**Kick-off: folding camera quadcopter**

A consumer brand wants a pocketable camera quadcopter for beginners who film outings and fly indoors. We make it under contract, 200,000 a year. The handset is a separate project.

**Flight**
- One 3.7 V pack, 28 W in hover, 0.22 h (13 minutes) a charge.
- Full thrust at least 1.5 times the weight.
- Ready to fly below 250 g, the US registration limit for leisure flights.
- It holds its position indoors, without satellite navigation.
- The motors last 200 flights.

**Camera**
- Live picture to a phone. The pilot sets the view from level to straight down, also while the craft stands on a smooth floor.
- The brand's camera face carries two round lenses. Only one picture is needed.

**Obstacle sensing**
- It notices a wall ahead, behind or to either side from half a metre.
- The brand sells versions with and without it, so the sensing unit must go on and off without tools.

**Carrying and handling**
- Folded, with the sensing unit on, it fits a case pocket of 160 x 105 x 90 mm.
- The arms fold by hand with no more than 5 N at the motor, and stay open in flight.
- The pack changes without tools and charges from USB.
- At dusk the pilot can tell the nose from the tail.

**Environment**
- Dry weather, 0 to 40 °C.
- It survives a 1 m fall onto a wooden floor, open or folded.

**Cost**
- At most US$38 ex works with one pack, without the handset. The brand sells against cheap toys, so each function has to earn its parts. Where two solutions do the job, take the one with fewer bought parts and less handwork.

Processes and suppliers are open. Please come back with a layout, the loads behind it, and a plain list of what is met, missed or still to be tested.

# The design

**What has to lift what**

The registration limit is 250 g, but the power target is tighter. I set a mass budget of 174 g. Walls thick enough to fill in a mould may bring the craft nearer 200 g, so I size the rotors for that: 0.200 x 9.81 / 4 = 0.49 N each in hover.

A large, slow disc saves power, because the ideal power falls as the diameter grows. At 139 mm it is about 1.8 W a rotor; at 100 mm it would be 2.5 W. A rigid 139 mm propeller on a folded front motor would make the craft 209 mm wide if turned across it, against 105 allowed, and about 200 mm long if turned along it, against 160. So each blade swings on its own post, 5.8 mm from the rotor's axis, and reaches 63.5 mm from there.

Geared brushed motors are cheaper, but 200 flights are 43 hours, too long for small brushes. I take 1503 brushless outrunners that drive the hubs directly. At 4,000 rpm/V they give 2.4 mN m per ampere. I estimate 5.7 mN m in hover against 6 rated, and 10.4 at full throttle against a peak of 11. Both pass by only some 5%, on estimates, so neither is shown yet: torque and winding heat at 40 °C have to be measured, and a larger motor taken if better blades don't bring them down.

**Four long arms beside a short body**

Each arm is 87 to 90 mm from hinge to motor, and the folded craft may be 160 mm long. Front arms folded back and rear arms folded forward must pass each other. Side by side on one level, each pair adds at least one 10.5 mm beam a side: 94 + 21 = 115 mm, too wide. So I use two levels. The front arms lie above, between hull and top shell; the rear arms lie below, between hull and belly cover. The front legs then stand in the rear arms' way, so the front arms open first. They open 115° and the rear ones 125°, which puts the motors about 199 mm apart across and 179 mm along. That leaves 40 mm between the front and rear discs.

**A hinge that clicks and lets wires through**

At full throttle a rotor lifts 3.5 / 4 = 0.88 N. On a front arm, 0.88 x 87 / 11 = 7 N presses on a 5.6 mm pin below and a 12.6 mm hollow journal above. Play makes the arm rock, so I offset pin and ring by 0.07 mm against the load.

A steel pin with a separate spring and catch would add pieces and handwork to every hinge. Instead one acetal disc is screwed into the journal. Its two upright fingers, about 23 N/mm each, bend 0.5 mm to leave their notches. With a 55° flank near 6 mm radius that takes 2 x 23 x 0.5 x tan 55° x 6 = 0.2 N m, or 2.3 N at the motor; friction may bring it near 4 N. The motor's reaction is only 0.01 N m, so the arm stays open. In a fall it can give way. The folded notch has a gentler 30° ramp.

The three motor wires rise through the disc's 2.4 mm hole, so folding only twists them.

**Looking down from a low belly**

A stabilised gimbal costs two motors and a controller, and the brief asks only for a set angle. One micro servo lies in the camera's head, and its output is keyed into the fixed left cheek, with no linkage. A 7 g head whose centre is 5 mm off the axis needs 0.34 mN m; the servo is rated at 5.

The axis is 13.8 mm above the ground and the front corner swings at 12.5 mm, which leaves 1.3 mm. The loaded arms take about 0.6 of that.

The second lens on the face is a tinted acrylic ornament. A working one would add a module and buy no function. A downward camera in the belly measures drift for the position hold.

**Seeing four ways with one receiver**

Four rangefinders would do it, at four times the price of one. I pulse four infrared LEDs in turn, and a single receiver under a diffusing dome takes the echo. The lit LED tells the direction. A chimney shields the receiver from the LEDs. The unit has a snap-in neck and a four-pin plug, so the versions share one body.

**Power and wiring**

The cell holds 2,000 mAh, or 7.4 Wh, and is rated at 10C, so 20 A. Full throttle takes 4 x 4.7 A for the motors and 0.7 A for the rest: 19.5 A. That leaves cell and connector no margin against overheating, so the processor reads the total across a shunt on the main board and caps it at 16 A; their heat at 40 °C is to be tested. The pack slides in from the tail on two rails, with a latch tongue moulded into its lid and the USB charger inside.

The main board stands on posts above the deck, between the arms. Motor and battery leads are soldered to it, because plugs for these currents would be bulky. Camera, servo and light leads are thin. Three 22 x 16 mm openings in the deck give the board air, but the pack lies 0.4 mm beneath them, so they help little.

**Moulds and assembly**

At 200,000 a year every plastic piece is injection moulded, with walls mostly of 1.0 to 1.2 mm and draft on the deep faces. Shells and arms are ABS. Blades, hubs and caps are PA6, which is tough. The pack is flame-retardant PC-ABS, and the lenses that may be knocked are PC. Each arm is a root, a beam and a cover held by three screws, so its wires are laid in an open channel. All four arms share motor, hub, cap and disc.

Lamps, nose and camera go onto the hull first, then the rear arms and the belly. The camera's ribbon is plugged into the video board just before the belly closes. The main board follows, then the front arms, and the main board's leads are joined in the open bay. Then comes the roof, and last the front blades, the sensing unit and the pack. The roof's four screws come from below; the rear two are reached through the belly once the pack is out, so service starts there.

**Check against the brief**

- Folded size: met, 142 x 94 x 80 mm over nose band, motor cups and dome.
- Below 250 g: met at the 174 g budget, and still met at 200 g.
- 3.7 V: met.
- 28 W: missed at 200 g, where I estimate 9 A or 33 W. At 174 g it would be about 28 W, but walls of 1.0 to 1.2 mm can't lose 26 g and still fill in the mould and survive a fall. So more efficient blades and motors must save 5 of their (9 - 0.7) x 3.7 = 31 W.
- 13 minutes: missed at 200 g, where 9 A empties the cell's 2 Ah in 13.3 minutes, with no reserve to land on. Once the 5 W are saved, 28 W would use 6.2 of 7.4 Wh; that is to be tested.
- Thrust: the cap leaves the motors 15.3 A, so about 3.5 x (15.3 / 18.8)^(2/3) = 3.05 N, and 3.05 / 1.96 = 1.56 times the weight at 200 g, by estimate; to be tested, above all late in a charge, when the voltage sags.
- Position hold, live picture and 200 flights: to be tested.
- Camera level to straight down: met in flight, with 90° of tilt. On a smooth floor about 0.7 mm is left before the arms bend, so that is to be tested; on carpet it will drag.
- Two lenses: met. The packaging must not claim two pictures.
- Obstacles at half a metre: to be tested, dark surfaces and sunlight above all.
- Sensing unit on and off without tools: the snap neck needs none, but the pull is to be tested. The version without the unit is missed until its open socket has a cap: a lid shaped to the roof, on the unit's neck, key and snap fingers. The model shows the unit in place and doesn't have the cap.
- Arm force: 2.3 N before friction, to be tested against 5 N. Arms stay open: met, 0.2 against 0.01 N m.
- Pack change: met. The latch should need some 5 N, to be tested.
- USB charging: to be tested. The pack's board carries a micro-USB socket behind the port in the case, and a switching charger that takes the 0.5 A any USB port gives. At some 90% that is 5 x 0.5 x 0.9 = 2.25 W, so a charge takes at least 7.4 / 2.25 = 3.3 hours. A linear charger would turn a quarter of the power into heat beside the cell. The charger's circuit, like those of the other boards, is still to be laid out and is not in the model.
- Nose visible at dusk: two lit eyes and two lamps, to be tested.
- 40 °C: to be tested. I estimate 76 °C at the main board, where some parts allow 85.
- 0 °C: to be tested. A cold cell sags more and gives less charge, so thrust and flight time have to be measured there too.
- 1 m fall: to be tested. The front leg is the likely victim, so two ribs and a deep ring lead its knocks into the motor cup.
- US$38: not costed. Bought parts, mouldings and handwork have to be priced at 200,000 a year before release. The single receiver, ornamental lens, moulded hinges and plain tilt serve it.

The thin margins stay open: thrust is close to its target under the cap, without which cell and battery connector work at their 20 A limit at full throttle, and the motors hover close to their rating. Better blades have to widen both.

The more efficient blades and motors are not yet in the model that follows: which twist, chord and winding save the 5 W has to be worked out and tried. The cap holds up the release until it is tested, since an overheated cell can burn. So does the hover power, unless you would accept 33 W and shorter flights?

design.py (build123d, millimetres) builds the pieces and their assembly, and ends with product, the parts list, where each made piece names the folder of its shop programs. Its other words: bodies: what moves as one, the first standing still; joins: how the copies of a body hold; joints: a tree, each at 0 in the pose drawn; stops: copies that meet at the end of a range; followers: pushed along until they touch; cables: drawn only; order: each copy with the way it comes from, and how far; show: about six seconds of the product at work; bends: pressed aside as the other moves; limbs: a latch, tab or flap that bends as part of its piece; yearly: how many are made in a year; spec: the ratings, loads, sizes and flows of such a product; drives: what moves each axis; tools: tool points with their payload; balances: it walks, flies, swims or balances. Part 1 of 3:

FILE: design.py
"""Folding camera quadcopter with four brushless rotors, a tilting camera and an obstacle turret. It stands folded, nose toward -y, its left side toward +x."""

import math
from functools import cache
from types import SimpleNamespace as Sizes

from build123d import *


# ---- Mouldings and screws
WALL, SKIN, DRAFT, RIB_DRAFT = 1.2, 1.0, 1.0, 0.6  # walls that carry screws and drives, and those that only cover
PLAY, RUNNING = 0.1, 0.25  # a side between mouldings, and in all where one must turn freely on another
SMALL = Sizes(d=1.4, pilot=1.1, clear=1.6, head=2.7, head_high=1.15, well=3.0, boss=3.2)  # thread-forming screws
LARGE = Sizes(d=1.7, pilot=1.35, clear=1.9, head=3.2, head_high=1.4, well=3.5, boss=3.7)

# ---- Body. Outlines are (x, y, corner radius), left half from the nose to the tail
BELLY_Z, BELLY_SEAM, WIDEST_Z, DECK_Z, NOSE_SEAM, TOP_SEAM = 5.3, 22.5, 30.5, 34.0, 38.0, 46.0
UNDER_DECK = DECK_Z - WALL
WAIST, TAIL_Y, BULKHEAD_Y, SLOT_X = 22.0, 72.0, -28.5, 14.4
SLOT_EDGE, SLOT_BACK = (31.0, -36.3), (SLOT_X, -29.2)
NOSE = [(0, -64, 88), (26.4, -58.8, 8), (30.4, -42, 40)]
SHOULDER = [(32.9, -19, 40), (32.6, -11.5, 5)]
SHELL_PLAN = [*NOSE, *SHOULDER, (WAIST, 2, 3), (WAIST, TAIL_Y, 4)]
SCOOP_Z, SCOOP_PLAN = (48.5, 60), [*NOSE, *SHOULDER, (16.5, 9, 3), (16.5, 66.5, 4)]
ROOF = [  # y, crown z, crease x and z, shoulder z halfway out and at ROOF_X
    (-66, 44.4, 17.0, 44.1, 44.0, 43.8), (-57, 48.6, 17.5, 48.0, 47.9, 47.3), (-48, 51.6, 18.2, 50.5, 51.0, 50.3), (-39, 53.6, 19.2, 52.3, 53.3, 52.3),
    (-30, 54.9, 21.0, 53.2, 54.2, 52.6), (-21, 55.8, 23.0, 53.1, 53.4, 51.1), (-12, 56.4, 24.5, 52.2, 51.2, 48.4), (-3, 56.8, 25.0, 51.6, 49.6, 47.0),
    (6, 57.1, 25.0, 51.6, 49.4, 46.8), (15, 57.3, 25.0, 51.9, 49.5, 46.8), (24, 57.3, 25.0, 52.1, 49.7, 46.8), (33, 57.2, 25.0, 52.1, 49.7, 46.8),
    (42, 56.8, 25.0, 51.9, 49.5, 46.5), (51, 56.1, 25.0, 51.5, 49.1, 46.1), (60, 55.0, 25.0, 50.8, 48.5, 45.5), (69, 53.5, 25.0, 49.7, 47.5, 44.6), (78, 51.4, 25.0, 48.0, 45.9, 43.2)]
ROOF_X, ROOF_EDGE = 34.0, Sizes(r=1.6, stations=40)
CHIN = [  # the hull's nose, level by level: z, outline
    (NOSE_SEAM, [*NOSE, (*SLOT_EDGE, 0.3), (*SLOT_BACK, 0)]),
    (DECK_Z, [(0, -61.6, 88), (26.2, -56.6, 7), (30.1, -42, 40), (30.8, -36.1, 0.3), (SLOT_X, -29.1, 0)]),
    (30.5, [(0, -59.0, 88), (25.9, -54.4, 6), (29.2, -42, 40), (29.9, -36.6, 0.3), (SLOT_X, -30.5, 0)]),
    (26, [(0, -55.0, 80), (25.3, -51.2, 4), (27.5, -42, 30), (27.9, -37.6, 0.3), (SLOT_X, -33.5, 0)]),
    (22, [(0, -49.0, 70), (24.9, -46.6, 2.5), (25.9, -42, 20), (26.1, -39.0, 0.3), (SLOT_X, -38.0, 0)]),
    (19.3, [(0, -45.6, 70), (24.5, -44.2, 1.5), (24.9, -42, 10), (24.95, -40.4, 0.3), (SLOT_X, -39.8, 0)])]
SHELF_PLAN = [(29.5, -36.6, 0), (31.3, -33, 8), *SHOULDER, (WAIST - 1, 2, 0)]
SHELF_UNDER, SHELF_EDGE_Z = [(20.5, -35.6, 0), (21.3, -33, 2), (21.6, -19, 10), (21.5, -11.5, 2), (20.5, 0, 0)], 32.4
UPPER_WAIST = [(*SLOT_BACK, 0), (SLOT_X, -16, 4), (WAIST + 0.1, -4.5, 4), (WAIST + 0.1, TAIL_Y + 0.1, 4)]
LOWER_WAIST = [(WAIST + 0.1, -36.5, 0), (WAIST + 0.1, TAIL_Y + 0.1, 4)]
EAR_PLAN, EAR_TOP, EAR_EDGE = [(19, 39.5, 0), (37.2, 44.8, 2), (37.2, 63.2, 2), (19, 70.0, 0)], (27.8, 30.5), 1.0
MOUTH_X, MOUTH_SLOPE = 15.0, (-55, -43)
BAY_X, BAY_Z, BAY_Y = 21.9, 24.3, -37.5
BELLY_PLAN, BELLY_CHAMFER, BELLY_RAMP = [(WAIST - 0.05, BULKHEAD_Y, 3), (WAIST - 0.05, TAIL_Y - 0.05, 4)], 3.5, (-12, 11.8)
TAIL_FIN = (32.8, 70.7, 71.9)  # behind each rear hinge: tip x, front and back y at its foot
SHELL_SCREWS = [(25, -42.3, NOSE_SEAM), (10, 62, 44.0)]  # x, y, z of the boss's face
BELLY_SCREWS = [(18.4, -17), (18.4, 63.0)]
SEAM_TABS = (12, 32)  # y of the ribs that locate the shells on each other

# ---- Nose band, eyes and lamps
BAND = Sizes(x=24.3, low=36.7, high=46.0, window=22.1, window_top=45.1, back=-58.3, screw=6.0, post=10.5, proud=1.45, socket=1.1, panel=0.7)
EYE = Sizes(x=17.6, z=42.3, r=4.4, ring=(2.15, 3.2), proud=1.3)
EYELID_PROUD = 2.2
EYELID = [(12.3, 41.7, 0.4), (21.6, 44.9, 0), (21.0, 45.8, 0), (12.5, 45.7, 1)]
LAMP = Sizes(x=19.8, z=32.2, front=-63.1, d=8.7, root=(19.7, 31.5, -53.0, 10.8), mouth=6.8, lens=5.4, seat=-59.5, bore=4.0, stop=-55.6)
LAMP_BLEND = Sizes(y=-55.9, across=0.25, up=-0.7, rings=((2.2, -0.2), (0.7, 0.25), (-0.4, 1.0), (-4.0, 1.3)))  # the chin's slope round a barrel; rings: ahead of the chin, wider than the barrel
BUTTON = Sizes(y=-17.7, d=11.2, tab=14.0, tab_wide=4.4, tab_t=1.2, tab_z=49.3, gap=0.3, travel=0.25)

# ---- Arms, in their own frame: v outboard, u from the hinge toward the motor, z as in the product
# An arm turns on a pin in a sleeve below, and on its hollow journal above. Lift and legs both push the open arm's tip up, so pin and ring are set off
# by the bias against that: loaded, the arm rocks 0.25 degrees, and the standing craft sinks 0.6 of the 1.3 that the tilting camera has under it
HINGE = Sizes(pin=5.6, pin_high=3.0, sleeve=8.0, collar=13.0, journal=12.6, well=10.4, detent=11.3, bias=0.07, ring=15.2, wire_gap=2.8, brace=3.0)
# The detent: two upright fingers of 23 N/mm press their teeth into notches of the ring, and climb out of the open one by a steep flank (0.2 N m), out of the folded one by a ramp that runs out in the bore (0.07 N m)
DISC = Sizes(d=10.2, high=8.6, plate=1.6, wires=2.4, chimney=4.0, screw=3.45, peg=1.8, peg_at=3.1, finger=((3.4, 5.3), (3.7, 4.5)), tooth=6.15, tooth_high=1.8, tip=0.3, lead_in=(0.3, 0.4), flank=55, ramp=30, preload=0.15)
DISC_SUNK = DISC.high - DISC.tooth_high - 2 * PLAY  # below the journal's rim
FRONT = Sizes(
    name="front", pivot=(25.0, -20.2), way=1, opens=115, motor=(10.0, 86.7), cant=3.5, seat=46.6, hub_turn=-12, blade_turn=(-9.3, -2.8),
    inner=1.0, outer=11.6, seam=41.0, tip=50.0, mid=40.9, root=(36.7, 45.8), knuckle=(32.9, 49.5), beam=(35.2, 44.4), cup=(35.2, 50.2), sole=34.7, ring=TOP_SEAM, journal=48.6,
    steps=((15.0, 17.0), (15.8, 19.6)), heel=[(1.0, 16, 8), (-7.2, 4, 7), (-7.2, -7.3, 7), (7.6, -8.6, 6), (11.6, -2.5, 3)], screws=(5.0, 10.5),
    open_stop=(6.5, 11.0), folded_stop=(11.5, 13.2), stop_z=39.5)
REAR = Sizes(
    name="rear", pivot=(29.6, 57.0), way=-1, opens=125, motor=(5.4, 89.4), cant=0, seat=11.5, hub_turn=2, blade_turn=(-4.7, 0.0),
    inner=-1.9, outer=8.7, seam=36.0, tip=45.5, mid=12.0, root=(7.3, 18.7), knuckle=(3.8, 20.9), beam=(5.8, 14.7), cup=(3.0, 15.2), sole=7.3, ring=BELLY_SEAM, journal=24.5,
    steps=((12.0, 13.5), (14.0, 16.0)), heel=[(-1.9, 9.5, 5), (-6.8, 3.2, 6.5), (-6.8, -6.8, 6.7), (6.7, -6.8, 6.8), (8.7, 28, 200)], screws=(2.9, 8.8),
    open_stop=(6.5, 9.3), folded_stop=(12.4, 13.8), stop_z=12.0)
FRONT.disc, REAR.disc = FRONT.journal - DISC_SUNK, REAR.journal - DISC_SUNK
ARM_WALL, ARM_EDGE, ARM_DRAFT, STEP_LEAN = 1.1, 0.6, 1.5, 32
BEAM_BAND = (1.8, 0.12)  # where the beam leaves the knuckle: length, and depth of the step
CUP_D, CUP_BORE, LID_D = 23.5, 21.0, 21.8
VENT_D, VENT_PITCH, VENT_ROWS = 1.2, 5.5, ((2.3, 12.4), (8.3, 14.2))  # rows: from the beam's inner face, from the motor
LEG = [(-0.9, -1.6, 1.4), (9.8, -1.6, 1.4), (9.8, 4.6, 1.4), (-0.9, 4.6, 1.4)]  # from the motor's axis
LEG_END, LEG_TOE_Z = [(1.1, -0.9, 1.4), (9.0, -0.9, 1.4), (9.0, 4.1, 1.4), (1.1, 4.1, 1.4)], 3.5
LEG_PLUG = 4.5  # how far the leg's lid reaches up into the cup
FOOT = Sizes(r=11.7, d=4.5, high=4.0, peg=2.5, peg_top=7.1)

# ---- Motor 1503, hub and blade; z from the motor's seat
MOTOR = Sizes(bell=19.3, ring=(2.7, 9.5), top=9.9, base=14.6, base_high=2.0, stator=15.0, stack=(4.2, 7.2), slots=9, poles=12, tube=6.2, shaft=2.0, shaft_top=14.6, knurl=2.2, circle=11.0, screw=1.6, bearing=(5.0, 2.0))
HUB = Sizes(pivot=5.8, wide=6.2, low=11.8, plate=1.3, post=3.0, post_high=3.0, column=4.7, cap=1.2, eye=2.6, swing=110, flutes=(65, 115, 245, 295))
BLADE_Z, BLADE_ROOT, BLADE_TIP_R = HUB.low + HUB.plate + HUB.post_high / 2, HUB.post_high - RUNNING, 1.8
BLADE = [  # station, leading and trailing edge across and in height, thickness
    (2.0, -2.2, 2.2, -0.1, -0.5, 1.3), (7.5, -4.3, 4.1, 0.7, -2.1, 1.25), (14, -5.9, 6.2, 1.2, -3.5, 1.1), (22, -6.0, 5.8, 1.1, -3.2, 1.0),
    (32, -5.4, 5.1, 0.7, -2.7, 0.95), (43, -4.7, 4.4, 0.3, -2.3, 0.9), (54, -4.0, 3.7, -0.1, -1.9, 0.8), (64, -3.3, 3.1, -0.4, -1.6, 0.75)]
BLADE_SHARES = ((0, 0, 0), (0.2, 0.75, 0.85), (0.45, 1, 1), (0.75, 0.65, 0.55), (1, 0, 0))  # of chord, camber and thickness
BLADE_LENGTH, BLADE_CAMBER, BLADE_EDGE = 63.5, 0.05, 0.55

# ---- Camera, in its own frame on the tilt axis; outlines are (x, z, corner radius)
TILT_AXIS, TILT_RANGE = (0, -47.6, 13.8), 90
HEAD = [(-8.8, -10.5, 2), (12.9, -10.4, 2.5), (12.9, 10.1, 2), (-12.9, 10.1, 1.6), (-12.9, -6.0, 2)]
HEAD_TAIL = [(-8.0, -5.6, 1.6), (12.65, -5.6, 1.8), (12.65, 5.6, 1.8), (-12.0, 5.6, 1.6), (-12.0, -3.0, 1.6)]
HEAD_FRONT, HEAD_KNEE, HEAD_BACK, HEAD_WALL, BEZEL_FRONT = 6.4, 5.5, 11.8, 1.1, 8.8
BEZEL_FACE = [(-8.6, -8.9, 1.2), (12.3, -8.5, 2.5), (12.3, 9.9, 1.8), (-8.3, 9.9, 1), (-12.4, -5.4, 1.2)]
BEZEL_KNEE = [(-8.7, -9.9, 2), (12.9, -9.8, 2.5), *HEAD[2:]]
PANES = [[(-9.0, 3.8, 0.8), (11.1, 3.8, 0.8), (11.1, 8.7, 1.2), (-7.5, 8.7, 0.8)], [(-8.2, -7.8, 0.8), (11.1, -7.4, 1.8), (11.1, 2.5, 0.8), (-9.3, 2.5, 0.8), (-11.2, -5.0, 0.8)]]
WINDOW_PLAN, WINDOW_T = [(-8.4, -9.0, 1.4), (11.7, -8.8, 1.8), (11.7, 8.95, 1.2), (-8.6, 8.95, 1), (-11.8, -5.3, 1.2)], 1.1
LENS, DUMMY, LENS_PANEL = (-5.9, -1.8, 6.2), (4.2, -2.0, 4.2), [(-2.0, -6.0, 1), (10.2, -6.0, 1), (10.2, 0.8, 1), (-2.0, 0.8, 1)]
CHEEK = Sizes(x=13.3, steps=((9.5, 18.7), (7.7, 20.2), (5.3, 21.5)), journal=6.4, reach=11.9, screw=(15.9, 5.9), seat=5.0, lug_r=6.0)
SERVO = Sizes(long=13.5, thick=6.2, high=15.0, top=11.6, spline=3.0, flat=1.0, spline_top=14.6)
MODULE = Sizes(side=7.6, thick=2.2)
FLEX = Sizes(x=-3.0, z=-3.8, slot=(10.4, 1.2), notch=8.5)  # the camera's ribbon is 6 wide; its 18-way tail, 9.5 wide, passes a slot in the head and a notch in the hull
HEAD_SCREWS = [(-8.6, 6.2), (8.6, -6.6)]
BRACKET = Sizes(x=(13.3, 18.7), y=(9.8, 18.2), z=(-5.6, 7.4), screw=(16.0, 14.6))

# ---- Turret
TURRET = Sizes(mid=68.9, x=13.0, z=8.9, r=5.0, front=-7.0, collar=0.8, back=27.0, step=0.45, port_y=9.5, boss_x=17.3, boss_y=(1.6, 13.6), boss_z=3.5, ring=5.6, port=3.2,
               axis_y=8.6, neck=17.2, neck_low=49.3, dome=5.0, dome_top=79.7, board_z=65.3, face=(11.1, 7.1, 3.6), block=(11.8, 8.8, 17.0))
# An emitter shines out of each port in turn. The dome scatters the echo down to one receiver, which a chimney shields from them; the way of the echo is that of the emitter that is lit
LED = Sizes(d=3.0, flange=3.8, long=5.2, pitch=2.54, leg=0.5, bend=2.2, hole=0.8)  # 3 mm LED on bent legs
EMITTERS = [(0, 2.9, 0), (0, 19.1, 180), (9.0, TURRET.port_y, 90), (-9.0, TURRET.port_y, -90)]  # between their legs: x, y, turn from ahead
RECEIVER = Sizes(tip=76.7, pitch=1.27, leg=0.4, hole=0.6, chimney=6.4)
TURRET_SCREWS = [(6.0, -1.4), (6.0, 22.0)]
COLLAR_Z, FINGER_Y, BARB, NECK_KEY = 51.6, (3.8, 6.0), 0.45, 1.2  # the neck's snap and key

BATTERY = Sizes(x=15.4, y=(3.5, 78.5), z=(16.9, 32.4), wall=1.0, cap=17.4, latch=(14.0, 54.5, 76.1), latch_t=1.8, tab=(3.4, 3.2), barb_y=69.5, barb=1.15, latch_turn=5.0, latch_travel=1.9, key=(6.0, 7.2, 1.0), board_y=9.5, plug=(11.0, 4.6))
BATTERY_MID, SOCKET_Y = sum(BATTERY.z) / 2, BATTERY.y[0] - 4
USB = Sizes(mouth=BATTERY.x - 0.2, deep=5.0, high=2.6, wide=7.5)  # micro-B, on the pack's board
BATTERY_GRIPS, BATTERY_VENTS, DIRECTOR = (73.4, 75.2), (5.8, 7.8, 12.8), (0.5, 0.3)  # y of the cap's ribs and of the slots by the charger; the weld's ridge, wide and high
GUIDE = Sizes(x=BATTERY.x + 0.25, low=29.8, rail=BATTERY.x - 2.4, ribs=BATTERY.x + 0.7, gusset=-12.0)  # the pack slides between two guides under the deck, on two rails in the belly
BATTERY_PLAN = [(BATTERY.x, BATTERY.y[0], 1.5), (BATTERY.x, TAIL_Y + 0.3, 0), (BATTERY.cap, TAIL_Y + 0.3, 0), (BATTERY.cap, BATTERY.y[1], 2.5)]
CELL, CELL_Y = (28.0, 60.0, 10.0), 15.0
TAPE, TAPE_PLAN = 0.5, [(-10, -24, 2), (10, -24, 2), (10, 24, 2), (-10, 24, 2)]
FOAM, FOAM_PLAN = 4.0, [(-3, -3, 1), (3, -3, 1), (3, 3, 1), (-3, 3, 1)]
MAIN = Sizes(z=41.0, t=1.0, outline=[(12.4, -24, 1.5), (12.4, -12, 1), (17, -5, 1), (17, 46, 1.5)], screws=(13.6, 20.0), rests=(9.5, -21.0), baro=(0.0, 21.0))
VIDEO = Sizes(z=9.9, t=0.8, x=11.5, y=(4.0, 52.0), screws=[(-8.8, 7.0), (8.8, 49.0)])
LIGHT = Sizes(y=-56.8, t=0.8, x=21.0, z=(38.3, 44.9))
FLOW_Y = -6.5  # downward camera
PLUG = Sizes(y=13.0, pins=4, pitch=2.0, pin=0.5, hole=0.8, socket_high=4.5)
TURRET_NETS = ["TURRET_DATA", "TURRET_ON", "GND", "+3V3"]
SH = Sizes(pitch=1.0, mouth=-2.6, deep=4.25, high=2.9, plug=5.0, mated=6.25)  # JST SH, side entry; the mouth looks toward -y
LEAD_HOLE, WIRE_HOLE = 1.6, 0.8  # for 18 AWG, and for 26 AWG and thinner
PHASE_WIRE, WIRE_FORK, WIRE_SLOT = 0.8, (13.6, FRONT.pivot[1], TOP_SEAM + 4.2), (18.2, 51.0)  # where the front and the rear motors' wires are gripped
# Where wires end on the boards; the right motors' phases are the mirror images of the left ones'
PHASE_X, PHASE_PITCH = 15.4, 4.0
PHASE_PADS = {"front": [(PHASE_X, -2.0 + PHASE_PITCH * k) for k in range(3)], "rear": [(PHASE_X, 43.2 - PHASE_PITCH * k) for k in range(3)]}
SUPPLY_PADS, RADIO_PAD, LIGHT_PLUG, SERVO_PLUG, VIDEO_PLUG = [(3.2, -10.5), (-3.2, -10.5)], (0, 44.0), (-7.6, -20.4), (4.0, -20.6), (-3.6, -20.6)
VIDEO_INLET, VIDEO_MODULE, FLEX_SOCKETS = (-2.4, 7.4), (0.6, 31.5), [(6.4, 9.0), (0, 18.6)]
LIGHT_INLET, LAMP_PADS = [(-1.2, 0), (1.2, 0)], [(13.6, -0.2), (11.2, -0.2)]
CELL_PADS, PACK_PADS = [(7.5, 0), (-12.1, 0), (12.2, -3.6)], [(2.5, 0), (-2.5, 0)]
SWITCH = Sizes(side=4.5, body=2.6, high=3.8, stem=2.4)


# ---- Drafted features
def outline(points, inset=0.0, level=0.0, on=Plane.XY):
    """The face within anticlockwise points (x, y, corner radius), moved in by inset."""
    corners, ends = [Vector(p[0], p[1], level) for p in points], []
    for k, here in enumerate(corners):
        a, b = (here - corners[k - 1]).normalized(), (corners[(k + 1) % len(corners)] - here).normalized()
        turn = math.atan2(a.cross(b).Z, a.dot(b))
        inward = (Vector(-a.Y, a.X) + Vector(-b.Y, b.X)).normalized()
        here += inward * (inset / math.cos(turn / 2))
        r = points[k][2] if len(points[k]) > 2 else 0
        r = r and max(r - math.copysign(1, turn) * inset, 0.15)
        run = r * abs(math.tan(turn / 2))
        ends.append((here - a * run, here + inward * math.copysign(r / math.cos(turn / 2) - r, turn), here + b * run, r))
    edges = []
    for (start, middle, end, r), following in zip(ends, ends[1:] + ends[:1]):
        edges += [Edge.make_three_point_arc(start, middle, end)] if r else []
        edges += [Edge.make_line(end, following[0])] if (following[0] - end).length > 1e-4 else []
    return Face(Wire(edges)).transform_shape(on.reverse_transform)


def whole(half):
    """A left half outline and its mirror image."""
    return [*half, *((-p[0], *p[1:]) for p in reversed(half) if p[0])]


def oblong(x0, x1, y0, y1, r=0.0):
    (x0, x1), (y0, y1) = sorted((x0, x1)), sorted((y0, y1))
    return [(x0, y0, r), (x1, y0, r), (x1, y1, r), (x0, y1, r)]


def lean(height, draft=DRAFT):
    return abs(height) * math.tan(math.radians(draft))


def blend(levels, on=Plane.XY):
    """A ruled solid through levels (height, points, inset)."""
    return Solid.make_loft([outline(points, inset, level, on).outer_wire() for level, points, inset in levels], ruled=True)


def pad(points, root, tip, inset=0.0, draft=DRAFT, edge=0.0, on=Plane.XY):
    """An extrusion that narrows by its draft from root to tip, with a chamfer round the tip."""
    if not draft and not edge:
        return Solid.extrude(outline(points, inset, root, on), on.z_dir * (tip - root))
    knee, less = tip - math.copysign(edge, tip - root), inset + lean(tip - root, draft)
    return blend([(root, points, inset), (knee, points, less)] + [(tip, points, less + edge)] * bool(edge), on)


def block(x0, x1, y0, y1, z0, z1):
    return pad(oblong(x0, x1, y0, y1), z0, z1, draft=0)


def turned(profile, at=(0, 0), on=Plane.XY):
    """A solid of revolution from (radius, height, corner radius), about the normal of a plane."""
    return Solid.revolve(outline(profile, on=Plane.XZ), 360, Axis.Z).moved(on.location * Pos(*at[:2]))


def post(at, d, root, tip, draft=RIB_DRAFT, on=Plane.XY):
    """A round boss, or the core pin of a hole: d at its tip, wider toward its root."""
    return turned([(0, root), (d / 2 + lean(tip - root, draft), root), (d / 2, tip), (0, tip)], at, on)


def rod(at, d, root, tip, on=Plane.XY):
    return post(at, d, root, tip, 0, on)


def pilot(at, screw, mouth, floor, on=Plane.XY, draft=0.0):
    """The cored hole for a thread-forming screw, with its lead-in."""
    way, r = math.copysign(1, floor - mouth), screw.pilot / 2
    return turned([(0, mouth - way * 0.1), (r + 0.35, mouth - way * 0.1), (r, mouth + way * 0.25), (r - lean(floor - mouth, draft), floor), (0, floor)], at, on)


def rib(a, b, root, tip, thick=1.0, on=Plane.XY):
    """A straight rib from a to b, of that thickness at its tip."""
    a, b = Vector(*a[:2]), Vector(*b[:2])
    side = (b - a).normalized().cross(Vector(0, 0, 1)) * (thick / 2)
    return pad([(p.X, p.Y) for p in (a + side, b + side, b - side, a - side)], root, tip, -lean(tip - root, RIB_DRAFT), RIB_DRAFT, on=on)


def polar(r, angle, at=(0, 0)):
    return at[0] + r * math.cos(math.radians(angle)), at[1] + r * math.sin(math.radians(angle))


def swung(points, angle):
    """Points (x, y, corner radius), turned anticlockwise about the origin."""
    return [(*polar(x, angle, polar(y, angle + 90)), *r) for x, y, *r in points]


def sector(r0, r1, start, end, low, high, at=(0, 0), on=Plane.XY):
    section = outline(oblong(r0, r1, low, high), on=Plane.XZ)
    return Solid.revolve(section, end - start, Axis.Z).moved(on.location * Pos(*at) * Rot(0, 0, start))


def both(*shapes):
    """Features of the left side and their mirror images."""
    return [*shapes, *(s.mirror(Plane.YZ) for s in shapes)]


def join(*shapes):
    add(list(shapes))


def cut(*shapes):
    add(list(shapes), mode=Mode.SUBTRACT)


def keep(shape):
    add(shape, mode=Mode.INTERSECT)


def common(a, b):
    return Compound(a.intersect(b).solids())


def handed(part, hand):
    """The piece as drawn (hand 1) or its mirror image (hand -1)."""
    return part if hand > 0 else part.mirror(Plane.YZ)


# ---- Body
@cache
def roof(drop=0.0):
    """All that lies under the roof: a crowned middle and two raised shoulders, with a crease between them."""
    sections = []
    for y, crown, crease_x, crease_z, halfway, rim in ROOF:
        at = lambda x, z: Vector(x, y, z - drop)
        middle = [at(k * crease_x / 2, crown - (crown - crease_z) * (0, 0.2, 1)[abs(k)]) for k in range(-2, 3)]
        shoulder = lambda s: [at(s * crease_x, crease_z), at(s * (crease_x + ROOF_X) / 2, halfway), at(s * ROOF_X, rim)]
        under = [at(ROOF_X, rim), Vector(ROOF_X, y, 30), Vector(-ROOF_X, y, 30), at(-ROOF_X, rim)]
        curves = [Edge.make_spline(p, parameters=list(range(len(p)))) for p in (shoulder(-1)[::-1], middle, shoulder(1))]
        sections.append(Wire(curves + [Edge.make_line(a, b) for a, b in zip(under, under[1:])]))
    return Solid.make_loft(sections)


@cache
def shell_form(inset=0.0):
    """The top shell's outer form, or the room within it."""
    low = NOSE_SEAM - 2
    sides = blend([(z, whole(plan), inset * (1.15 if z > NOSE_SEAM else 1) + math.copysign(lean(z - NOSE_SEAM), z - NOSE_SEAM)) for z, plan in ((low, SHELL_PLAN), (SCOOP_Z[0], SHELL_PLAN), (SCOOP_Z[1], SCOOP_PLAN))])
    return common(sides, roof(inset * 1.1))


def roof_edge():
    """What is rounded off between the roof and the sides, from one shoulder round the nose to the other."""
    plan = outline(whole([*NOSE, *SHOULDER[:1], (*SHOULDER[1][:2], 0)])).outer_wire()
    rim = Wire([e for e in plan.edges() if (e @ 0.5).Y < SHOULDER[1][1] - 0.1])
    height = lambda p: roof().find_intersection_points(Axis((p.X, p.Y, 70), (0, 0, -1)))[0][0].Z
    sections = []
    for k in range(ROOF_EDGE.stations + 1):
        at, out = rim @ (k / ROOF_EDGE.stations), (rim % (k / ROOF_EDGE.stations)).cross(Vector(0, 0, 1))
        out *= math.copysign(1, out.dot(at - Vector(0, -30)))
        top, clear = height(at), 0.6 * (k in (0, ROOF_EDGE.stations))
        r = min(ROOF_EDGE.r, top - BAND.window_top - 0.2)
        point = lambda across, z: at + out * (across + clear - lean(top - NOSE_SEAM)) + Vector(0, 0, z + clear)
        a, m, b, c = point(-r, height(at - out * r) + 0.1), point(-r / 4, height(at - out * r / 2) - r / 4), point(0.1, top - r), point(1, top + 1.5)
        sections.append(Wire([Edge.make_spline([a, m, b], parameters=[0, 1, 2]), Edge.make_line(b, c), Edge.make_line(c, a)]))
    return Solid.make_loft(sections)


def about_hinge(arm, points):
    """An outline in the left arm's own frame, as it lies in the product."""
    return [(arm.pivot[0] + v, arm.pivot[1] + arm.way * u, *r) for v, u, *r in points][::arm.way]


def along_open(arm, r):
    """The point so far from the left hinge toward the open arm's motor."""
    return about_hinge(arm, [polar(r, math.degrees(math.atan2(*arm.motor[::-1])) - arm.opens)])[0]


def tooth_plan(grown=0.0, ramp=DISC.flank, foot=DISC.d / 2 - 0.3):
    """A tooth that points along +x, or its notch, whose clockwise flank may be a gentler ramp."""
    steep, gentle, centre = math.radians(DISC.flank), math.radians(ramp), DISC.tooth - DISC.tip
    across = lambda x, slope: (DISC.tip + grown - (x - centre) * math.cos(slope)) / math.sin(slope)
    apex = centre + (DISC.tip + grown) * (math.sin(steep) + math.sin(gentle)) / math.sin(steep + gentle)
    return [(foot, -across(foot, gentle)), (apex, across(apex, steep), DISC.tip + grown), (foot, across(foot, steep))]


def hinge_ring(arm, root, tip):
    """The ring round an arm's journal and disc, with a gap for the wires, a brace where the open arm bears, and the detent's notches.
    Each notch lies a little past its stop, so that the teeth stand on its flank and press the arm home."""
    (x, y), shoulder, grown = arm.pivot, arm.journal + PLAY, 0.08
    lead = math.degrees((DISC.preload / math.tan(math.radians(DISC.flank)) + grown / math.sin(math.radians(DISC.flank))) / (HINGE.detent / 2))
    ends = ((tooth_plan(grown, DISC.ramp), 2 * lead), (tooth_plan(grown), -arm.opens - lead))
    notches = [pad(about_hinge(arm, swung(plan, disc_turn(arm) + side + turn)), shoulder - 0.1, arm.disc + DISC.high + 0.3, draft=RIB_DRAFT) for side in (0, 180) for plan, turn in ends]
    bore = post(arm.pivot, HINGE.detent - 2 * lean(root + 1 - shoulder, RIB_DRAFT), tip - 1, root + 1)
    gap = pad(oblong(x - HINGE.ring / 2 - 1, x - 3, y - HINGE.wire_gap / 2, y + HINGE.wire_gap / 2), tip - 0.1, root + 1)
    brace = rib(along_open(arm, 0.6 - HINGE.ring / 2), along_open(arm, -HINGE.ring / 2 - HINGE.brace), root, tip + 0.5)
    return post(arm.pivot, HINGE.ring, root, tip).fuse(brace).cut(bore, gap, *notches)


def journal_seat(arm):
    """The plain bore below the notches; its shoulder takes the arm's lift."""
    r, mouth, shoulder = HINGE.journal / 2 + PLAY, arm.ring - 0.05, arm.journal + PLAY
    return turned([(0, mouth), (r + 0.3, mouth), (r + lean(shoulder - mouth - 0.3, RIB_DRAFT), mouth + 0.3), (r, shoulder), (0, shoulder)], along_open(arm, HINGE.bias))


def hinge_pin(arm):
    r, floor, top = HINGE.pin / 2, arm.sole - 0.6, arm.sole - PLAY + HINGE.pin_high
    return turned([(0, floor), (r, floor), (r, top - 0.3), (r - 0.3, top), (0, top)], along_open(arm, -HINGE.bias))


def pin_core(arm, root):
    return post(arm.pivot, HINGE.pin - 2.4, root, arm.sole + HINGE.pin_high - WALL)


def flank(arm, u, side, away=0.0):
    """A point beside the outer (side 1) or inner (side -1) flank of an arm's root, at the height of its stops."""
    plan = arm_plan(arm)
    crossings = [a[0] + (b[0] - a[0]) * (u - a[1]) / (b[1] - a[1]) for a, b in zip(plan, plan[1:] + plan[:1]) if (a[1] - u) * (b[1] - u) < 0]
    return max(crossings, key=lambda v: side * v) + side * (away - lean(arm.mid - arm.stop_z, ARM_DRAFT)), u


def arm_stop(arm, opened, deep, root, tip, grown=0.0):
    """The block that the flank of the open or the folded arm meets."""
    side, span = (1, arm.open_stop) if opened else (-1, arm.folded_stop)
    a, b = (Vector(flank(arm, u, side)) for u in span[::side])
    back = (b - a).normalized().cross(Vector(0, 0, 1)) * deep
    plan = swung([(p.X, p.Y) for p in (a, a + back, b + back, b)], -arm.opens * opened)
    return pad(about_hinge(arm, plan), root, tip, 0.02 - grown - lean(arm.stop_z - root, RIB_DRAFT), RIB_DRAFT)


def neck_key(root, tip, grown=0.0):
    """The key behind the turret's neck, which keeps it from turning on its plug and from going in backward."""
    back = TURRET.axis_y + TURRET.neck / 2
    return pad(oblong(-NECK_KEY / 2, NECK_KEY / 2, back - 0.6, back + NECK_KEY), root, tip, -grown - lean(tip - root, RIB_DRAFT), RIB_DRAFT)


def nose_skin(proud):
    """An upright solid whose front stands so far proud of the nose."""
    return pad(whole([*NOSE, (31, -30)]), BAND.low - 2, BAND.high + 2, -proud, 0)


def arm_slot(reach):
    """What the top shell leaves open over the folded front arms."""
    return blend([(NOSE_SEAM - 1, oblong(-reach, reach, SLOT_EDGE[1] - 0.1, 2 * reach), 0), (TOP_SEAM, oblong(-reach, reach, SLOT_EDGE[1] + 0.1, 2 * reach), 0)])


def band_window():
    return pad(oblong(-BAND.window, BAND.window, -70, -55), NOSE_SEAM - 1, BAND.window_top, -0.15)


def make_top_shell():
    inside, axis = shell_form(SKIN / 2), (0, TURRET.axis_y)
    with BuildPart() as shell:
        add(shell_form())
        cut(shell_form(SKIN), block(-40, 40, -70, 80, 30, NOSE_SEAM))
        cut(arm_slot(40))
        cut(band_window())
        cut(roof_edge())
        x, y = SLOT_EDGE
        bulkhead = rib((x, y - 0.75), (SLOT_X + 1, SLOT_BACK[1] - 1.15), 58, NOSE_SEAM + 0.1).cut(arm_stop(FRONT, True, 3.0, NOSE_SEAM - 1, FRONT.stop_z + 0.3, 0.2))
        fittings = [hinge_ring(FRONT, 58, TOP_SEAM + 0.05), bulkhead]
        fittings += [post(at, LARGE.boss, 58, at[2]) for at in SHELL_SCREWS]
        fittings = both(*fittings) + [post(axis, TURRET.neck + 2.4, 58, COLLAR_Z), neck_key(58, COLLAR_Z, 1.2), post((0, BUTTON.y - BUTTON.tab), SMALL.boss + 0.6, 58, BUTTON.tab_z + BUTTON.tab_t)]
        join(*(common(f, inside) for f in fittings))
        cut(*both(journal_seat(FRONT), *(pilot(at, LARGE, at[2], at[2] + 5.4, draft=RIB_DRAFT) for at in SHELL_SCREWS)))
        cut(post(axis, TURRET.neck + 2 * PLAY, 60, COLLAR_Z - 0.1), neck_key(60, COLLAR_Z - 0.1, 0.15), rod((0, BUTTON.y), BUTTON.d + 0.6, 52, 60))
        cut(pilot((0, BUTTON.y - BUTTON.tab), SMALL, BUTTON.tab_z + BUTTON.tab_t, BUTTON.tab_z + 4.5))
    return shell.part


@cache
def chin_form(inset=0.0):
    levels = CHIN if not inset else [(NOSE_SEAM + 1, CHIN[0][1]), *CHIN[:4]]
    return blend([(z, whole(plan), inset * (1 if z >= NOSE_SEAM else 1.3) - 0.02 * (z > NOSE_SEAM)) for z, plan in levels])


@cache
def mouth_form(grown=0.0):
    """The tunnel over the camera: its ceiling falls from the nose band to the deck."""
    high, low = NOSE_SEAM - WALL + grown, UNDER_DECK + grown
    side = [(-70, 10), (BULKHEAD_Y + 2, 10), (BULKHEAD_Y + 2, low), (MOUTH_SLOPE[1] + grown / 6, low), (MOUTH_SLOPE[0] - grown, high + grown / 3), (-70, high + grown / 3 + 0.2)]
    plan = whole([(MOUTH_X + 0.6, -71), (MOUTH_X + 0.1, BULKHEAD_Y - 0.5)])
    return common(pad(plan, 15, 40, -grown), pad(side, -20, 20, draft=0, on=Plane.YZ))


@cache
def nose_room(inset=WALL):
    """The hollow of the hull's nose, open upward."""
    return chin_form(inset).cut(mouth_form(inset), pad(oblong(-40, 40, BAY_Y + 1.8 + WALL - inset, 0), 10, DECK_Z - WALL + inset))


@cache
def ear_form(inset=0.0):
    """The left ear over the rear hinge; its top rises toward the waist."""
    outer, inner = (z - inset for z in EAR_TOP)
    slope = pad([(10, 15), (40, 15), (40, outer - 0.5), (WAIST, inner), (10, inner)], -80, -30, draft=0, on=Plane.XZ)
    ear = common(pad(EAR_PLAN, BELLY_SEAM - bool(inset), 32, inset, 3), slope).solid()
    brow = [e for e in ear.edges() if min(v.Z for v in e.vertices()) > outer - 1 and max(v.X for v in e.vertices()) > WAIST + 1]
    return ear if inset else ear.fillet(EAR_EDGE, brow)


def lamp_barrel():
    x, z, y, d = LAMP.root
    rims = [Wire.make_circle(size / 2, Plane((cx, cy, cz), (1, 0, 0), (0, 1, 0))) for cx, cz, cy, size in ((LAMP.x, LAMP.z, LAMP.front, LAMP.d - 0.7), (LAMP.x, LAMP.z, LAMP.front + 0.4, LAMP.d), (x, z, y, d), (x, z, y + 4, d + 0.1))]
    return Solid.make_loft(rims, ruled=True)


def lamp_blend():
    """The flare by which the left barrel runs into the chin, under the nose band."""
    x, z, y, d = LAMP.root
    on_chin = lambda across, up, ahead: LAMP_BLEND.y + LAMP_BLEND.across * across + LAMP_BLEND.up * up - ahead

    def point(angle, ahead, wider):
        share = min((on_chin(*polar(d / 2, angle), ahead) - LAMP.front) / (y - LAMP.front), 1)
        across, up = polar((LAMP.d + (d - LAMP.d) * share) / 2 + wider, angle, (0, (LAMP.z - z) * (1 - share)))
        return Vector(x + across, on_chin(across, up, ahead), z + up)

    rings = [Wire([Edge.make_spline([point(a, *ring) for a in range(90, 450, 30)], periodic=True, parameters=list(range(13)))]) for ring in LAMP_BLEND.rings]
    return common(Solid.make_loft(rings, ruled=True), block(0, 40, -70, -40, BAY_Z, BAND.low - PLAY))


def lamp_bore():
    front, seat, stop = -LAMP.front, -LAMP.seat, -LAMP.stop
    profile = [(0, front + 1), (LAMP.mouth / 2, front + 1), (LAMP.mouth / 2, front - 0.5), (LAMP.lens / 2, front - 0.9), (LAMP.lens / 2, seat), (LAMP.bore / 2 + 0.05, seat), (LAMP.bore / 2, stop), (1.6, stop), (1.6, stop - 2.5), (0, stop - 2.5)]
    return turned(profile, (LAMP.x, LAMP.z), Plane.XZ)


def battery_mouth(root, tip):
    return pad(oblong(-BATTERY.x - 0.25, BATTERY.x + 0.25, TAIL_Y - 3, TAIL_Y + 3), root, tip, -lean(tip - root))


# For the leads, for air to the main board, for the rear motors' wires with a slot that grips them, and for the battery's latch
DECK_HOLES = [
    oblong(-7.5, 7.5, -25, -4), *(oblong(-11, 11, y, y + 16) for y in (3, 21.5, 40)),
    *(oblong(s * (WIRE_SLOT[0] - half), s * (WIRE_SLOT[0] + half), WIRE_SLOT[1] + y0, WIRE_SLOT[1] + y1) for s in (1, -1) for half, y0, y1 in ((1.3, -5.5, -1.6), (PHASE_WIRE / 2, -2, 1.4))),
    oblong(-BATTERY.latch[0] / 2 - 0.5, BATTERY.latch[0] / 2 + 0.5, BATTERY.barb_y - 4, BATTERY.barb_y + 0.15)]


def make_hull():
    lower_room = whole([(WAIST + 0.1, BULKHEAD_Y, 3), LOWER_WAIST[1]])
    upper_room = whole([(SLOT_X, -45, 0), *UPPER_WAIST[1:]])
    bracket = (BRACKET.screw[0], TILT_AXIS[1] + BRACKET.screw[1])
    bracket_top = TILT_AXIS[2] + BRACKET.z[1]
    with BuildPart() as hull:
        add(blend([(BELLY_SEAM, whole(LOWER_WAIST), lean(WIDEST_Z - BELLY_SEAM)), (WIDEST_Z, whole(LOWER_WAIST), 0), (DECK_Z - 0.3, whole(LOWER_WAIST), lean(DECK_Z - 0.3 - WIDEST_Z))]))
        add(pad(whole(UPPER_WAIST), WIDEST_Z, TOP_SEAM))
        add(blend([(WIDEST_Z, whole(SHELF_UNDER), 0), (SHELF_EDGE_Z, whole(SHELF_PLAN), 0.1), (DECK_Z, whole(SHELF_PLAN), 0)]))
        join(chin_form(), *both(ear_form(), lamp_barrel()))
        join(*both(lamp_blend()))
        # rooms: nose and board bay from above; camera bay, battery bay and ears from below
        lamp_seats = both(pad(oblong(LAMP.x - 5.2, LAMP.x + 3.6, -65, LAMP.stop + 1.4), 20, LAMP.z + 3.3))
        cut(nose_room().cut(*lamp_seats), pad(upper_room, TOP_SEAM + 1, DECK_Z, WALL + 0.2, 0.5))
        cut(mouth_form().cut(*both(lamp_barrel())), pad(oblong(-BAY_X, BAY_X, -70, BAY_Y), 15, BAY_Z, -0.15))
        cut(pad(oblong(-20.6, 20.6, bracket[1] - 1.1, BULKHEAD_Y, 1), 15, UNDER_DECK, -0.15), pad(lower_room, BELLY_SEAM - 1, UNDER_DECK, WALL + 0.1), *both(ear_form(WALL)))
        cut(battery_mouth(BELLY_SEAM - 1, BATTERY.z[1] + 0.25), pad(oblong(-FLEX.notch, FLEX.notch, BULKHEAD_Y - 1, BULKHEAD_Y + 3), BELLY_SEAM - 1, 28, draft=3))
        # hinges
        join(*both(post(FRONT.pivot, HINGE.sleeve + 0.6, DECK_Z - 0.5, FRONT.sole - PLAY), hinge_pin(FRONT), common(hinge_ring(REAR, 32, BELLY_SEAM + 0.05), ear_form(WALL / 2))))
        stop = arm_stop(FRONT, True, 3.0, 27, FRONT.stop_z)
        join(*both(common(stop, chin_form(WALL / 2)), stop.cut(block(0, 40, -50, 0, 20, DECK_Z - 0.5)), arm_stop(FRONT, False, 3.6, DECK_Z - 0.5, FRONT.stop_z)))
        x, y, z = WIRE_FORK
        join(*both(*(pad(oblong(x - 0.55, x + 0.55, y + s * PHASE_WIRE / 2, y + s * 2), TOP_SEAM - 0.5, z + 1.8, -lean(z - TOP_SEAM, RIB_DRAFT), RIB_DRAFT, 0.2) for s in (1, -1))))
        cut(*both(pin_core(FRONT, 28), journal_seat(REAR)))
        # bosses and ribs
        wells = [post(at, LARGE.well + 2.2, DECK_Z - 0.5 if at[1] > 0 else BAY_Z, at[2]) for at in SHELL_SCREWS]
        join(*both(common(wells[0], chin_form(WALL / 2)), wells[1]))
        join(*both(post(MAIN.screws, LARGE.boss, DECK_Z - 0.5, MAIN.z), post(MAIN.rests, 2.6, DECK_Z - 0.5, MAIN.z), post(bracket, SMALL.boss, UNDER_DECK + 0.5, bracket_top)))
        join(*both(*(post(at, LARGE.boss, UNDER_DECK + 0.5, BELLY_SEAM) for at in BELLY_SCREWS), *(rib(at, (WAIST - 0.8, at[1]), UNDER_DECK + 0.5, BELLY_SEAM + 0.5, 3.0) for at in BELLY_SCREWS)))
        for y in SEAM_TABS:
            join(*both(rib((WAIST - 3.5, y), (WAIST - 0.9, y), DECK_Z - 0.5, TOP_SEAM - 0.2, 1.25), rib((WAIST - 3.4, y), (WAIST - 1.5, y), TOP_SEAM - 0.5, TOP_SEAM + 1.2, 1.2)))
            join(*both(rib((GUIDE.ribs, y), (WAIST - 0.9, y), UNDER_DECK + 0.5, BELLY_SEAM + 1.6, 1.25)))
        join(*both(rib((GUIDE.x + 0.6, BATTERY.y[0] + 1), (GUIDE.x + 0.6, TAIL_Y - 0.6), UNDER_DECK + 0.5, GUIDE.low, WALL)))
        join(*both(pad(oblong(BAND.post - 1.5, BAND.post + 1.5, BAND.back - 1.3, LIGHT.y - 0.05), NOSE_SEAM - 0.5, NOSE_SEAM + 3)))
        add(rib((-4, SOCKET_Y), (4, SOCKET_Y), UNDER_DECK + 0.5, BATTERY_MID + BATTERY.plug[1] / 2 + 1.3, 1.2))
        # holes
        for at in SHELL_SCREWS:
            cut(*both(post(at, LARGE.well, 17 if at[1] < 0 else UNDER_DECK - 0.5, at[2] - WALL), rod(at, LARGE.clear, at[2] - 2, at[2] + 1)))
        cut(*both(pilot(MAIN.screws, LARGE, MAIN.z, MAIN.z - 5), pilot(bracket, SMALL, bracket_top, bracket_top + 5), lamp_bore(), *(pilot(at, LARGE, BELLY_SEAM, BELLY_SEAM + 5.5, draft=RIB_DRAFT) for at in BELLY_SCREWS)))
        for hole in DECK_HOLES:
            cut(pad(hole, UNDER_DECK - 0.2, DECK_Z + 0.2, draft=0))
    return hull.part


@cache
def belly_form(inset=0.0):
    """The belly's outer form, or the room within it: chamfered below, and rising toward the camera."""
    top, knee, plan = BELLY_SEAM + bool(inset), BELLY_Z + BELLY_CHAMFER + inset * 0.45, whole(BELLY_PLAN)
    tub = pad(plan, top, BELLY_Z + inset, inset - lean(top - BELLY_SEAM), edge=knee - BELLY_Z - inset) if inset else pad(plan, top, BELLY_Z, edge=BELLY_CHAMFER - 1)
    ramp = [(BELLY_RAMP[0], BELLY_Z + inset * 1.1), (BULKHEAD_Y - 1, BELLY_RAMP[1] + inset * 1.1), (BULKHEAD_Y - 1, 0), (BELLY_RAMP[0] + 5, 0), (BELLY_RAMP[0] + 5, BELLY_Z + inset * 1.1 - 1.9)]
    return tub.cut(pad(ramp, -30, 30, draft=0, on=Plane.YZ))


def stop_brace(root):
    """The hollow triangle between wall and fin that backs the open rear arm's stop."""
    a, b = swung([flank(REAR, u, 1, 0.4) for u in (-4.4, REAR.open_stop[1] - 0.2)], -REAR.opens)
    near, far = about_hinge(REAR, [b, a])
    plan = [near, far, (far[0], TAIL_FIN[1] + 0.5), (near[0], TAIL_FIN[1] + 0.5)]
    pocket = [(WAIST + 0.5, near[1] + 2.5), (far[0] - 2.2, far[1]), (far[0] - 2.2, TAIL_FIN[1] - 0.1), (WAIST + 0.5, TAIL_FIN[1] - 0.1)]
    return pad(plan, root, REAR.stop_z + 0.8, draft=RIB_DRAFT).cut(pad(pocket, REAR.stop_z + 1, root + 0.6, draft=RIB_DRAFT))


def battery_keyway():
    x0, x1, high = BATTERY.key
    return pad(oblong(x0 - 0.4, x1 + 0.4, TAIL_Y - 3, TAIL_Y + 3), BATTERY.z[0], BATTERY.z[0] - high - 0.3)

def make_belly_cover():
    floor, inside, (x, y) = BELLY_Z + SKIN, belly_form(SKIN / 2), REAR.pivot
    seat, socket_y, (wide, high), (tip, front, back) = REAR.sole - PLAY, SOCKET_Y, BATTERY.plug, TAIL_FIN
    with BuildPart() as belly:
        add(belly_form())
        ear = pad([(16.2, y - 7.2), (x + 7.2, y - 7.2, 7), (x + 7.2, y + 7.2, 7), (x - 2.4, y + 8, 0.5), (tip - 0.1, front + 0.1), (tip - 0.1, back - 0.3), (16.2, back - 0.3)], seat, BELLY_Z)
        fin = blend([(z, oblong(16.2, tip + lean(z - BELLY_Z), front + lean(z - BELLY_Z), back + lean(z - BELLY_Z)), 0) for z in (BELLY_Z, BELLY_SEAM)])
        wall = blend([(z, oblong(WAIST - 1.5, WAIST + 0.35 - lean(z - seat), y - 7.2 - lean(z - seat), front + 0.8), 0) for z in (seat - 0.01, BELLY_SEAM)])
        join(*both(ear, fin, wall, hinge_pin(REAR), stop_brace(seat - 0.5), arm_stop(REAR, True, 1.6, seat - 0.5, REAR.stop_z + 1), arm_stop(REAR, False, 6.6, BELLY_SEAM, REAR.stop_z - 2)))
        cut(belly_form(SKIN), battery_mouth(BELLY_SEAM + 1, BATTERY.z[0] - 0.25), battery_keyway())
        cut(*both(pin_core(REAR, BELLY_Z - 1)))
        fittings = [post(at, LARGE.well + 2.0, BELLY_Z, BELLY_SEAM, 0.5) for at in BELLY_SCREWS]
        fittings += [rib((GUIDE.rail, BATTERY.y[0] - 1), (GUIDE.rail, TAIL_Y), BELLY_Z, BATTERY.z[0] - PLAY)]
        fittings += [rib((GUIDE.ribs, tab), (WAIST, tab), BELLY_Z, BELLY_SEAM - 0.2) for tab in SEAM_TABS]
        join(*(common(f, inside) for f in both(*fittings)))
        join(*both(*(rib((WAIST - 3.0, tab), (WAIST - 1.5, tab), BELLY_SEAM - 0.5, BELLY_SEAM + 1.2, 1.05) for tab in SEAM_TABS)))
        join(*(post(at, SMALL.boss + 0.4, floor - 0.5, VIDEO.z) for at in VIDEO.screws), *(post((-at[0], at[1]), 2.4, floor - 0.5, VIDEO.z) for at in VIDEO.screws))
        # fence for the downward camera, and the fork that holds the battery socket by its flange; webs and gussets lead the plug's force into the rails
        half = MODULE.side / 2 + PLAY
        add(pad(oblong(-half - 1, half + 1, FLOW_Y - half - 1, FLOW_Y + half + 1), floor - 0.5, floor + 2.6).cut(block(-half, half, FLOW_Y - half, FLOW_Y + half, floor, floor + 3)))
        ledge = BATTERY_MID - high / 2 - 1.2
        join(*both(pad(oblong(wide / 2 + 1.3, wide / 2 + 5.2, socket_y - 2.1, socket_y + 2.1), floor - 0.5, BATTERY_MID + high / 2, draft=RIB_DRAFT)))
        top, foot = BATTERY_MID + high / 2 - 0.3, BATTERY.z[0] - PLAY - 0.2
        levels = [(floor - 0.3, GUIDE.gusset, BATTERY.y[0] - 0.3), (foot, GUIDE.gusset, BATTERY.y[0] - 0.3), (top, socket_y - 1.6, socket_y + 1.6)]
        gusset = blend([(z, oblong(GUIDE.rail - 0.53, GUIDE.rail + 0.53, start, end), -lean(top - z, RIB_DRAFT)) for z, start, end in levels])
        join(*both(gusset, rib((wide / 2 + 4.5, socket_y), (GUIDE.rail, socket_y), floor - 0.5, top - 0.2, 1.6)))
        cut(pad(oblong(-wide / 2 - 3.7, wide / 2 + 3.7, socket_y - 0.75, socket_y + 0.75), BATTERY_MID + high, ledge, draft=RIB_DRAFT))
        cut(*both(*(post(at, LARGE.well, BELLY_Z - 1, BELLY_SEAM - WALL, 0.5) for at in BELLY_SCREWS), *(rod(at, LARGE.clear, BELLY_SEAM - 2, BELLY_SEAM + 1) for at in BELLY_SCREWS)))
        cut(rod((0, FLOW_Y), LENS[2] + 2 * PLAY, BELLY_Z - 1, floor + 0.1), *(pilot(at, SMALL, VIDEO.z, floor - 0.1) for at in VIDEO.screws))
        cut(*both(rod(SHELL_SCREWS[1], LARGE.well, BELLY_Z - 1, floor + 0.1)))  # the driver's way to the top shell's rear screws, once the battery is out
        with Locations((0, sum(VIDEO.y) / 2, 0)), GridLocations(0, 4, 1, 6):
            cut(pad(oblong(-5.5, 5.5, -0.7, 0.7, 0.7), BELLY_Z - 1, floor + 1, draft=0))
    return belly.part


def eye_ring(grown, root, tip):
    """The U of the left eye, up to its eyelid, as a prism along -y."""
    u = lambda r, top: pad([(EYE.x - r, EYE.z - r, r), (EYE.x + r, EYE.z - r, r), (EYE.x + r, top), (EYE.x - r, top)], root, tip, draft=0, on=Plane.XZ)
    under_lid = pad([(EYELID[0][0], 30), (EYELID[1][0], 30), EYELID[1][:2], EYELID[0][:2]], root, tip, 0.1 - grown, 0, on=Plane.XZ)
    return common(u(EYE.ring[1] + grown, 48).cut(u(EYE.ring[0] - grown, 49)), under_lid)


def make_nose_band():
    r, back = (BAND.high - BAND.low) / 2, -BAND.back
    prism = lambda points, inset=0.0: pad(points, 54, 66, inset, 0, on=Plane.XZ)
    rim, eye = oblong(-BAND.x, BAND.x, BAND.low, BAND.high, r), (EYE.x, EYE.z)
    plug = oblong(-BAND.window + PLAY, BAND.window - PLAY, NOSE_SEAM + PLAY, BAND.window_top - PLAY)
    raised = lambda shape, proud: common(shape, nose_skin(proud)).cut(nose_skin(0.1))
    with BuildPart() as band:
        add(common(prism(rim), nose_skin(BAND.proud)).cut(nose_skin(0.1)))
        add(common(prism(plug), nose_skin(0.5)).cut(nose_skin(-0.8)))
        cut(block(-EYE.x, EYE.x, -66, -54, BAND.window_top - PLAY, 48))
        cut(prism(oblong(-EYE.x, EYE.x, BAND.low + 2, 48)).cut(nose_skin(BAND.panel)), *both(prism([(EYE.x - 1, BAND.low + 1), (BAND.x - 1, BAND.low + 1, r - 1), (BAND.x - 1, BAND.high - 1, r - 1), (EYE.x - 1, BAND.high - 1)]).cut(nose_skin(BAND.socket))))
        join(*both(raised(common(rod(eye, 2 * EYE.r, 54, 66, Plane.XZ), prism(rim, 0.3)), EYE.proud)))
        join(*both(raised(prism(EYELID), EYELID_PROUD)))
        # seats for the lenses and bosses for the light board
        join(*both(common(pad(oblong(EYE.x - 4.6, BAND.window - PLAY, NOSE_SEAM + PLAY, BAND.window_top - PLAY), 62, back + 0.6, draft=0, on=Plane.XZ), nose_skin(-0.3))))
        join(*both(common(post((BAND.screw, sum(LIGHT.z) / 2), SMALL.boss, 63, -LIGHT.y, on=Plane.XZ), nose_skin(-0.3))))
        cut(*both(eye_ring(0.05, 54, 66), pilot((BAND.screw, sum(LIGHT.z) / 2), SMALL, -LIGHT.y, 61.1, Plane.XZ)))
    return band.part


def make_eye_lens(hand):
    back, r = -BAND.back + 0.6, EYE.ring[1] + 0.3
    with BuildPart() as lens:
        add(common(eye_ring(0, back - 0.5, 66), nose_skin(EYE.proud + 0.05)))
        add(pad([(EYE.x - r, EYE.z - r, r), (EYE.x + r, EYE.z - r, r), (EYE.x + r, EYE.z + 2.2), (EYE.x - r, EYE.z + 2.2)], back, back - 1, draft=0, on=Plane.XZ))
    return handed(lens.part, hand)


def make_lamp_lens():
    """A plug with a domed face, along z from its seat."""
    r, face = LAMP.lens / 2 - 0.03, LAMP.seat - LAMP.front - 1.1
    with BuildPart() as lens:
        add(turned([(1.6, 0), (r - 0.25, 0), (r, 0.25), (r, face), (2.0, face), (1.9, face - 0.3), (1.1, face + 0.7, 1.8), (0, face + 0.7), (0, face - 1.1), (1.6, face - 1.1)]))
    return lens.part


def make_power_button():
    at, root, low = (0, BUTTON.y), (0, BUTTON.y - BUTTON.tab), BUTTON.tab_z
    with BuildPart() as button:
        add(common(post(at, BUTTON.d - 0.1, low, 58), roof(0.02)))
        add(pad(oblong(-BUTTON.tab_wide / 2, BUTTON.tab_wide / 2, root[1] - 2.2, BUTTON.y - 4, 1), low, low + BUTTON.tab_t, draft=0))  # spring tab
        cut(common(post(at, BUTTON.d - 2.4, low - 1, 58), roof(1.4)), rod(root, SMALL.clear, low - 1, low + 2))
        add(common(post(at, 2.4, 58, MAIN.z + MAIN.t + SWITCH.high + BUTTON.gap), roof(0.7)))
        mark = sector(2.6, 3.1, -62, 242, 50, 60, at).fuse(block(-0.25, 0.25, BUTTON.y - 3.8, BUTTON.y - 0.2, 50, 60))
        cut(mark.cut(roof(0.3)))
    return button.part


# ---- Arms
def arm_plan(arm):
    r = (arm.outer - arm.inner) / 2 - 0.02
    return [(arm.outer, arm.tip, r), (arm.inner, arm.tip, r), *arm.heel]


def beam_plan(arm, start):
    return oblong(arm.inner + 0.05, arm.outer - 0.05, start, arm.motor[1])


def arm_screws(arm):
    """Beside the hinge, through the knuckle, and before the motor cup."""
    middle = (arm.inner + arm.outer) / 2
    return [arm.screws, (middle + 0.9, arm.seam + 4.2), (middle + 0.9, arm.motor[1] - 15.5)]


def motor_seat(arm):
    return Pos(*arm.motor, arm.seat) * Rot(arm.cant, 0, 0)


def disc_turn(arm):
    """So that the teeth pass on either side of the ring's gap."""
    return 90 + arm.opens / 2


def disc_screws(arm):
    return [polar(DISC.screw, disc_turn(arm) + a) for a in (90, 270)]


def knuckle_form(arm, side, inset=0.0):
    """The upper (side 1) or lower (side 0) half of root and knuckle, or the room within it."""
    way, (outer, inner) = (-1, 1)[side], arm.steps[side]
    root, knuckle = arm.root[side] - way * inset, arm.knuckle[side] - way * inset
    half = pad(arm_plan(arm), arm.mid - way * bool(inset), knuckle, inset - lean(bool(inset)), ARM_DRAFT)
    slant = (inner - outer) / (arm.outer - arm.inner)
    edge = lambda v: outer + slant * (arm.outer - v) + inset * 0.6
    step = [(-20, -20), (20, -20), (20, edge(20)), (-20, edge(-20))]
    return half.cut(pad(step, root, knuckle + way, 0, -STEP_LEAN))


def broken(part, arm, side):
    """The half with its outer edges rounded."""
    return part.fillet(ARM_EDGE, [e for e in part.edges() if min(abs(p.Z - arm.mid) for p in (e @ 0, e @ 1)) > 1])


def make_arm_root(arm, hand):
    top, (first, second, _) = arm.root[1], arm_screws(arm)
    with BuildPart() as root:
        add(broken(knuckle_form(arm, 1).solid(), arm, 1))
        # the collar under the ring, the journal, and the well in which the disc is pegged and screwed
        if arm is REAR:
            add(post((0, 0), HINGE.collar, top - 0.5, arm.ring - 2 * PLAY))
        r, floor = HINGE.journal / 2, arm.disc - SKIN
        add(turned([(0, top - 0.4), (r + lean(arm.journal - top, RIB_DRAFT), top - 0.4), (r, arm.journal - 0.2), (r - 0.2, arm.journal), (0, arm.journal)]))
        cut(knuckle_form(arm, 1, ARM_WALL), pad(oblong(-20, 20, arm.seam, 70), arm.mid - 1, arm.beam[1], -0.1))
        heel = pad([(0, 0), *(polar(10, a) for a in (133, 185, 235, 285))], top - 0.5, floor)
        join(*(common(f, knuckle_form(arm, 1, ARM_WALL / 2)) for f in (post((0, 0), HINGE.well + 2 * SKIN, top - 0.5, floor), heel)))
        join(*(post(at, SMALL.boss, floor + 0.5, arm.disc - 4) for at in disc_screws(arm)))
        join(post(first, LARGE.boss, top - 0.5, arm.mid - 1), post(second, LARGE.boss, arm.knuckle[1] - 0.5, arm.beam[1]))
        r = HINGE.well / 2
        cut(turned([(0, arm.disc), (r - 0.07, arm.disc), (r, arm.journal - 0.2), (r + 0.2, arm.journal + 0.1), (0, arm.journal + 0.1)]))
        cut(rod((0, 0), DISC.wires, floor - 0.1, arm.disc + 0.1), *(rod(polar(DISC.peg_at, disc_turn(arm) + a), DISC.peg + 0.06, floor - 0.1, arm.disc + 0.1) for a in (0, 180)))
        cut(*(pilot(at, SMALL, arm.disc, arm.disc - 4.1) for at in disc_screws(arm)))
        cut(pilot(first, LARGE, arm.mid - 1, min(arm.mid + 4, top - 0.9)), pilot(second, LARGE, arm.beam[1], min(arm.beam[1] + 4.8, arm.knuckle[1] - 0.8)))
    return handed(root.part, hand)
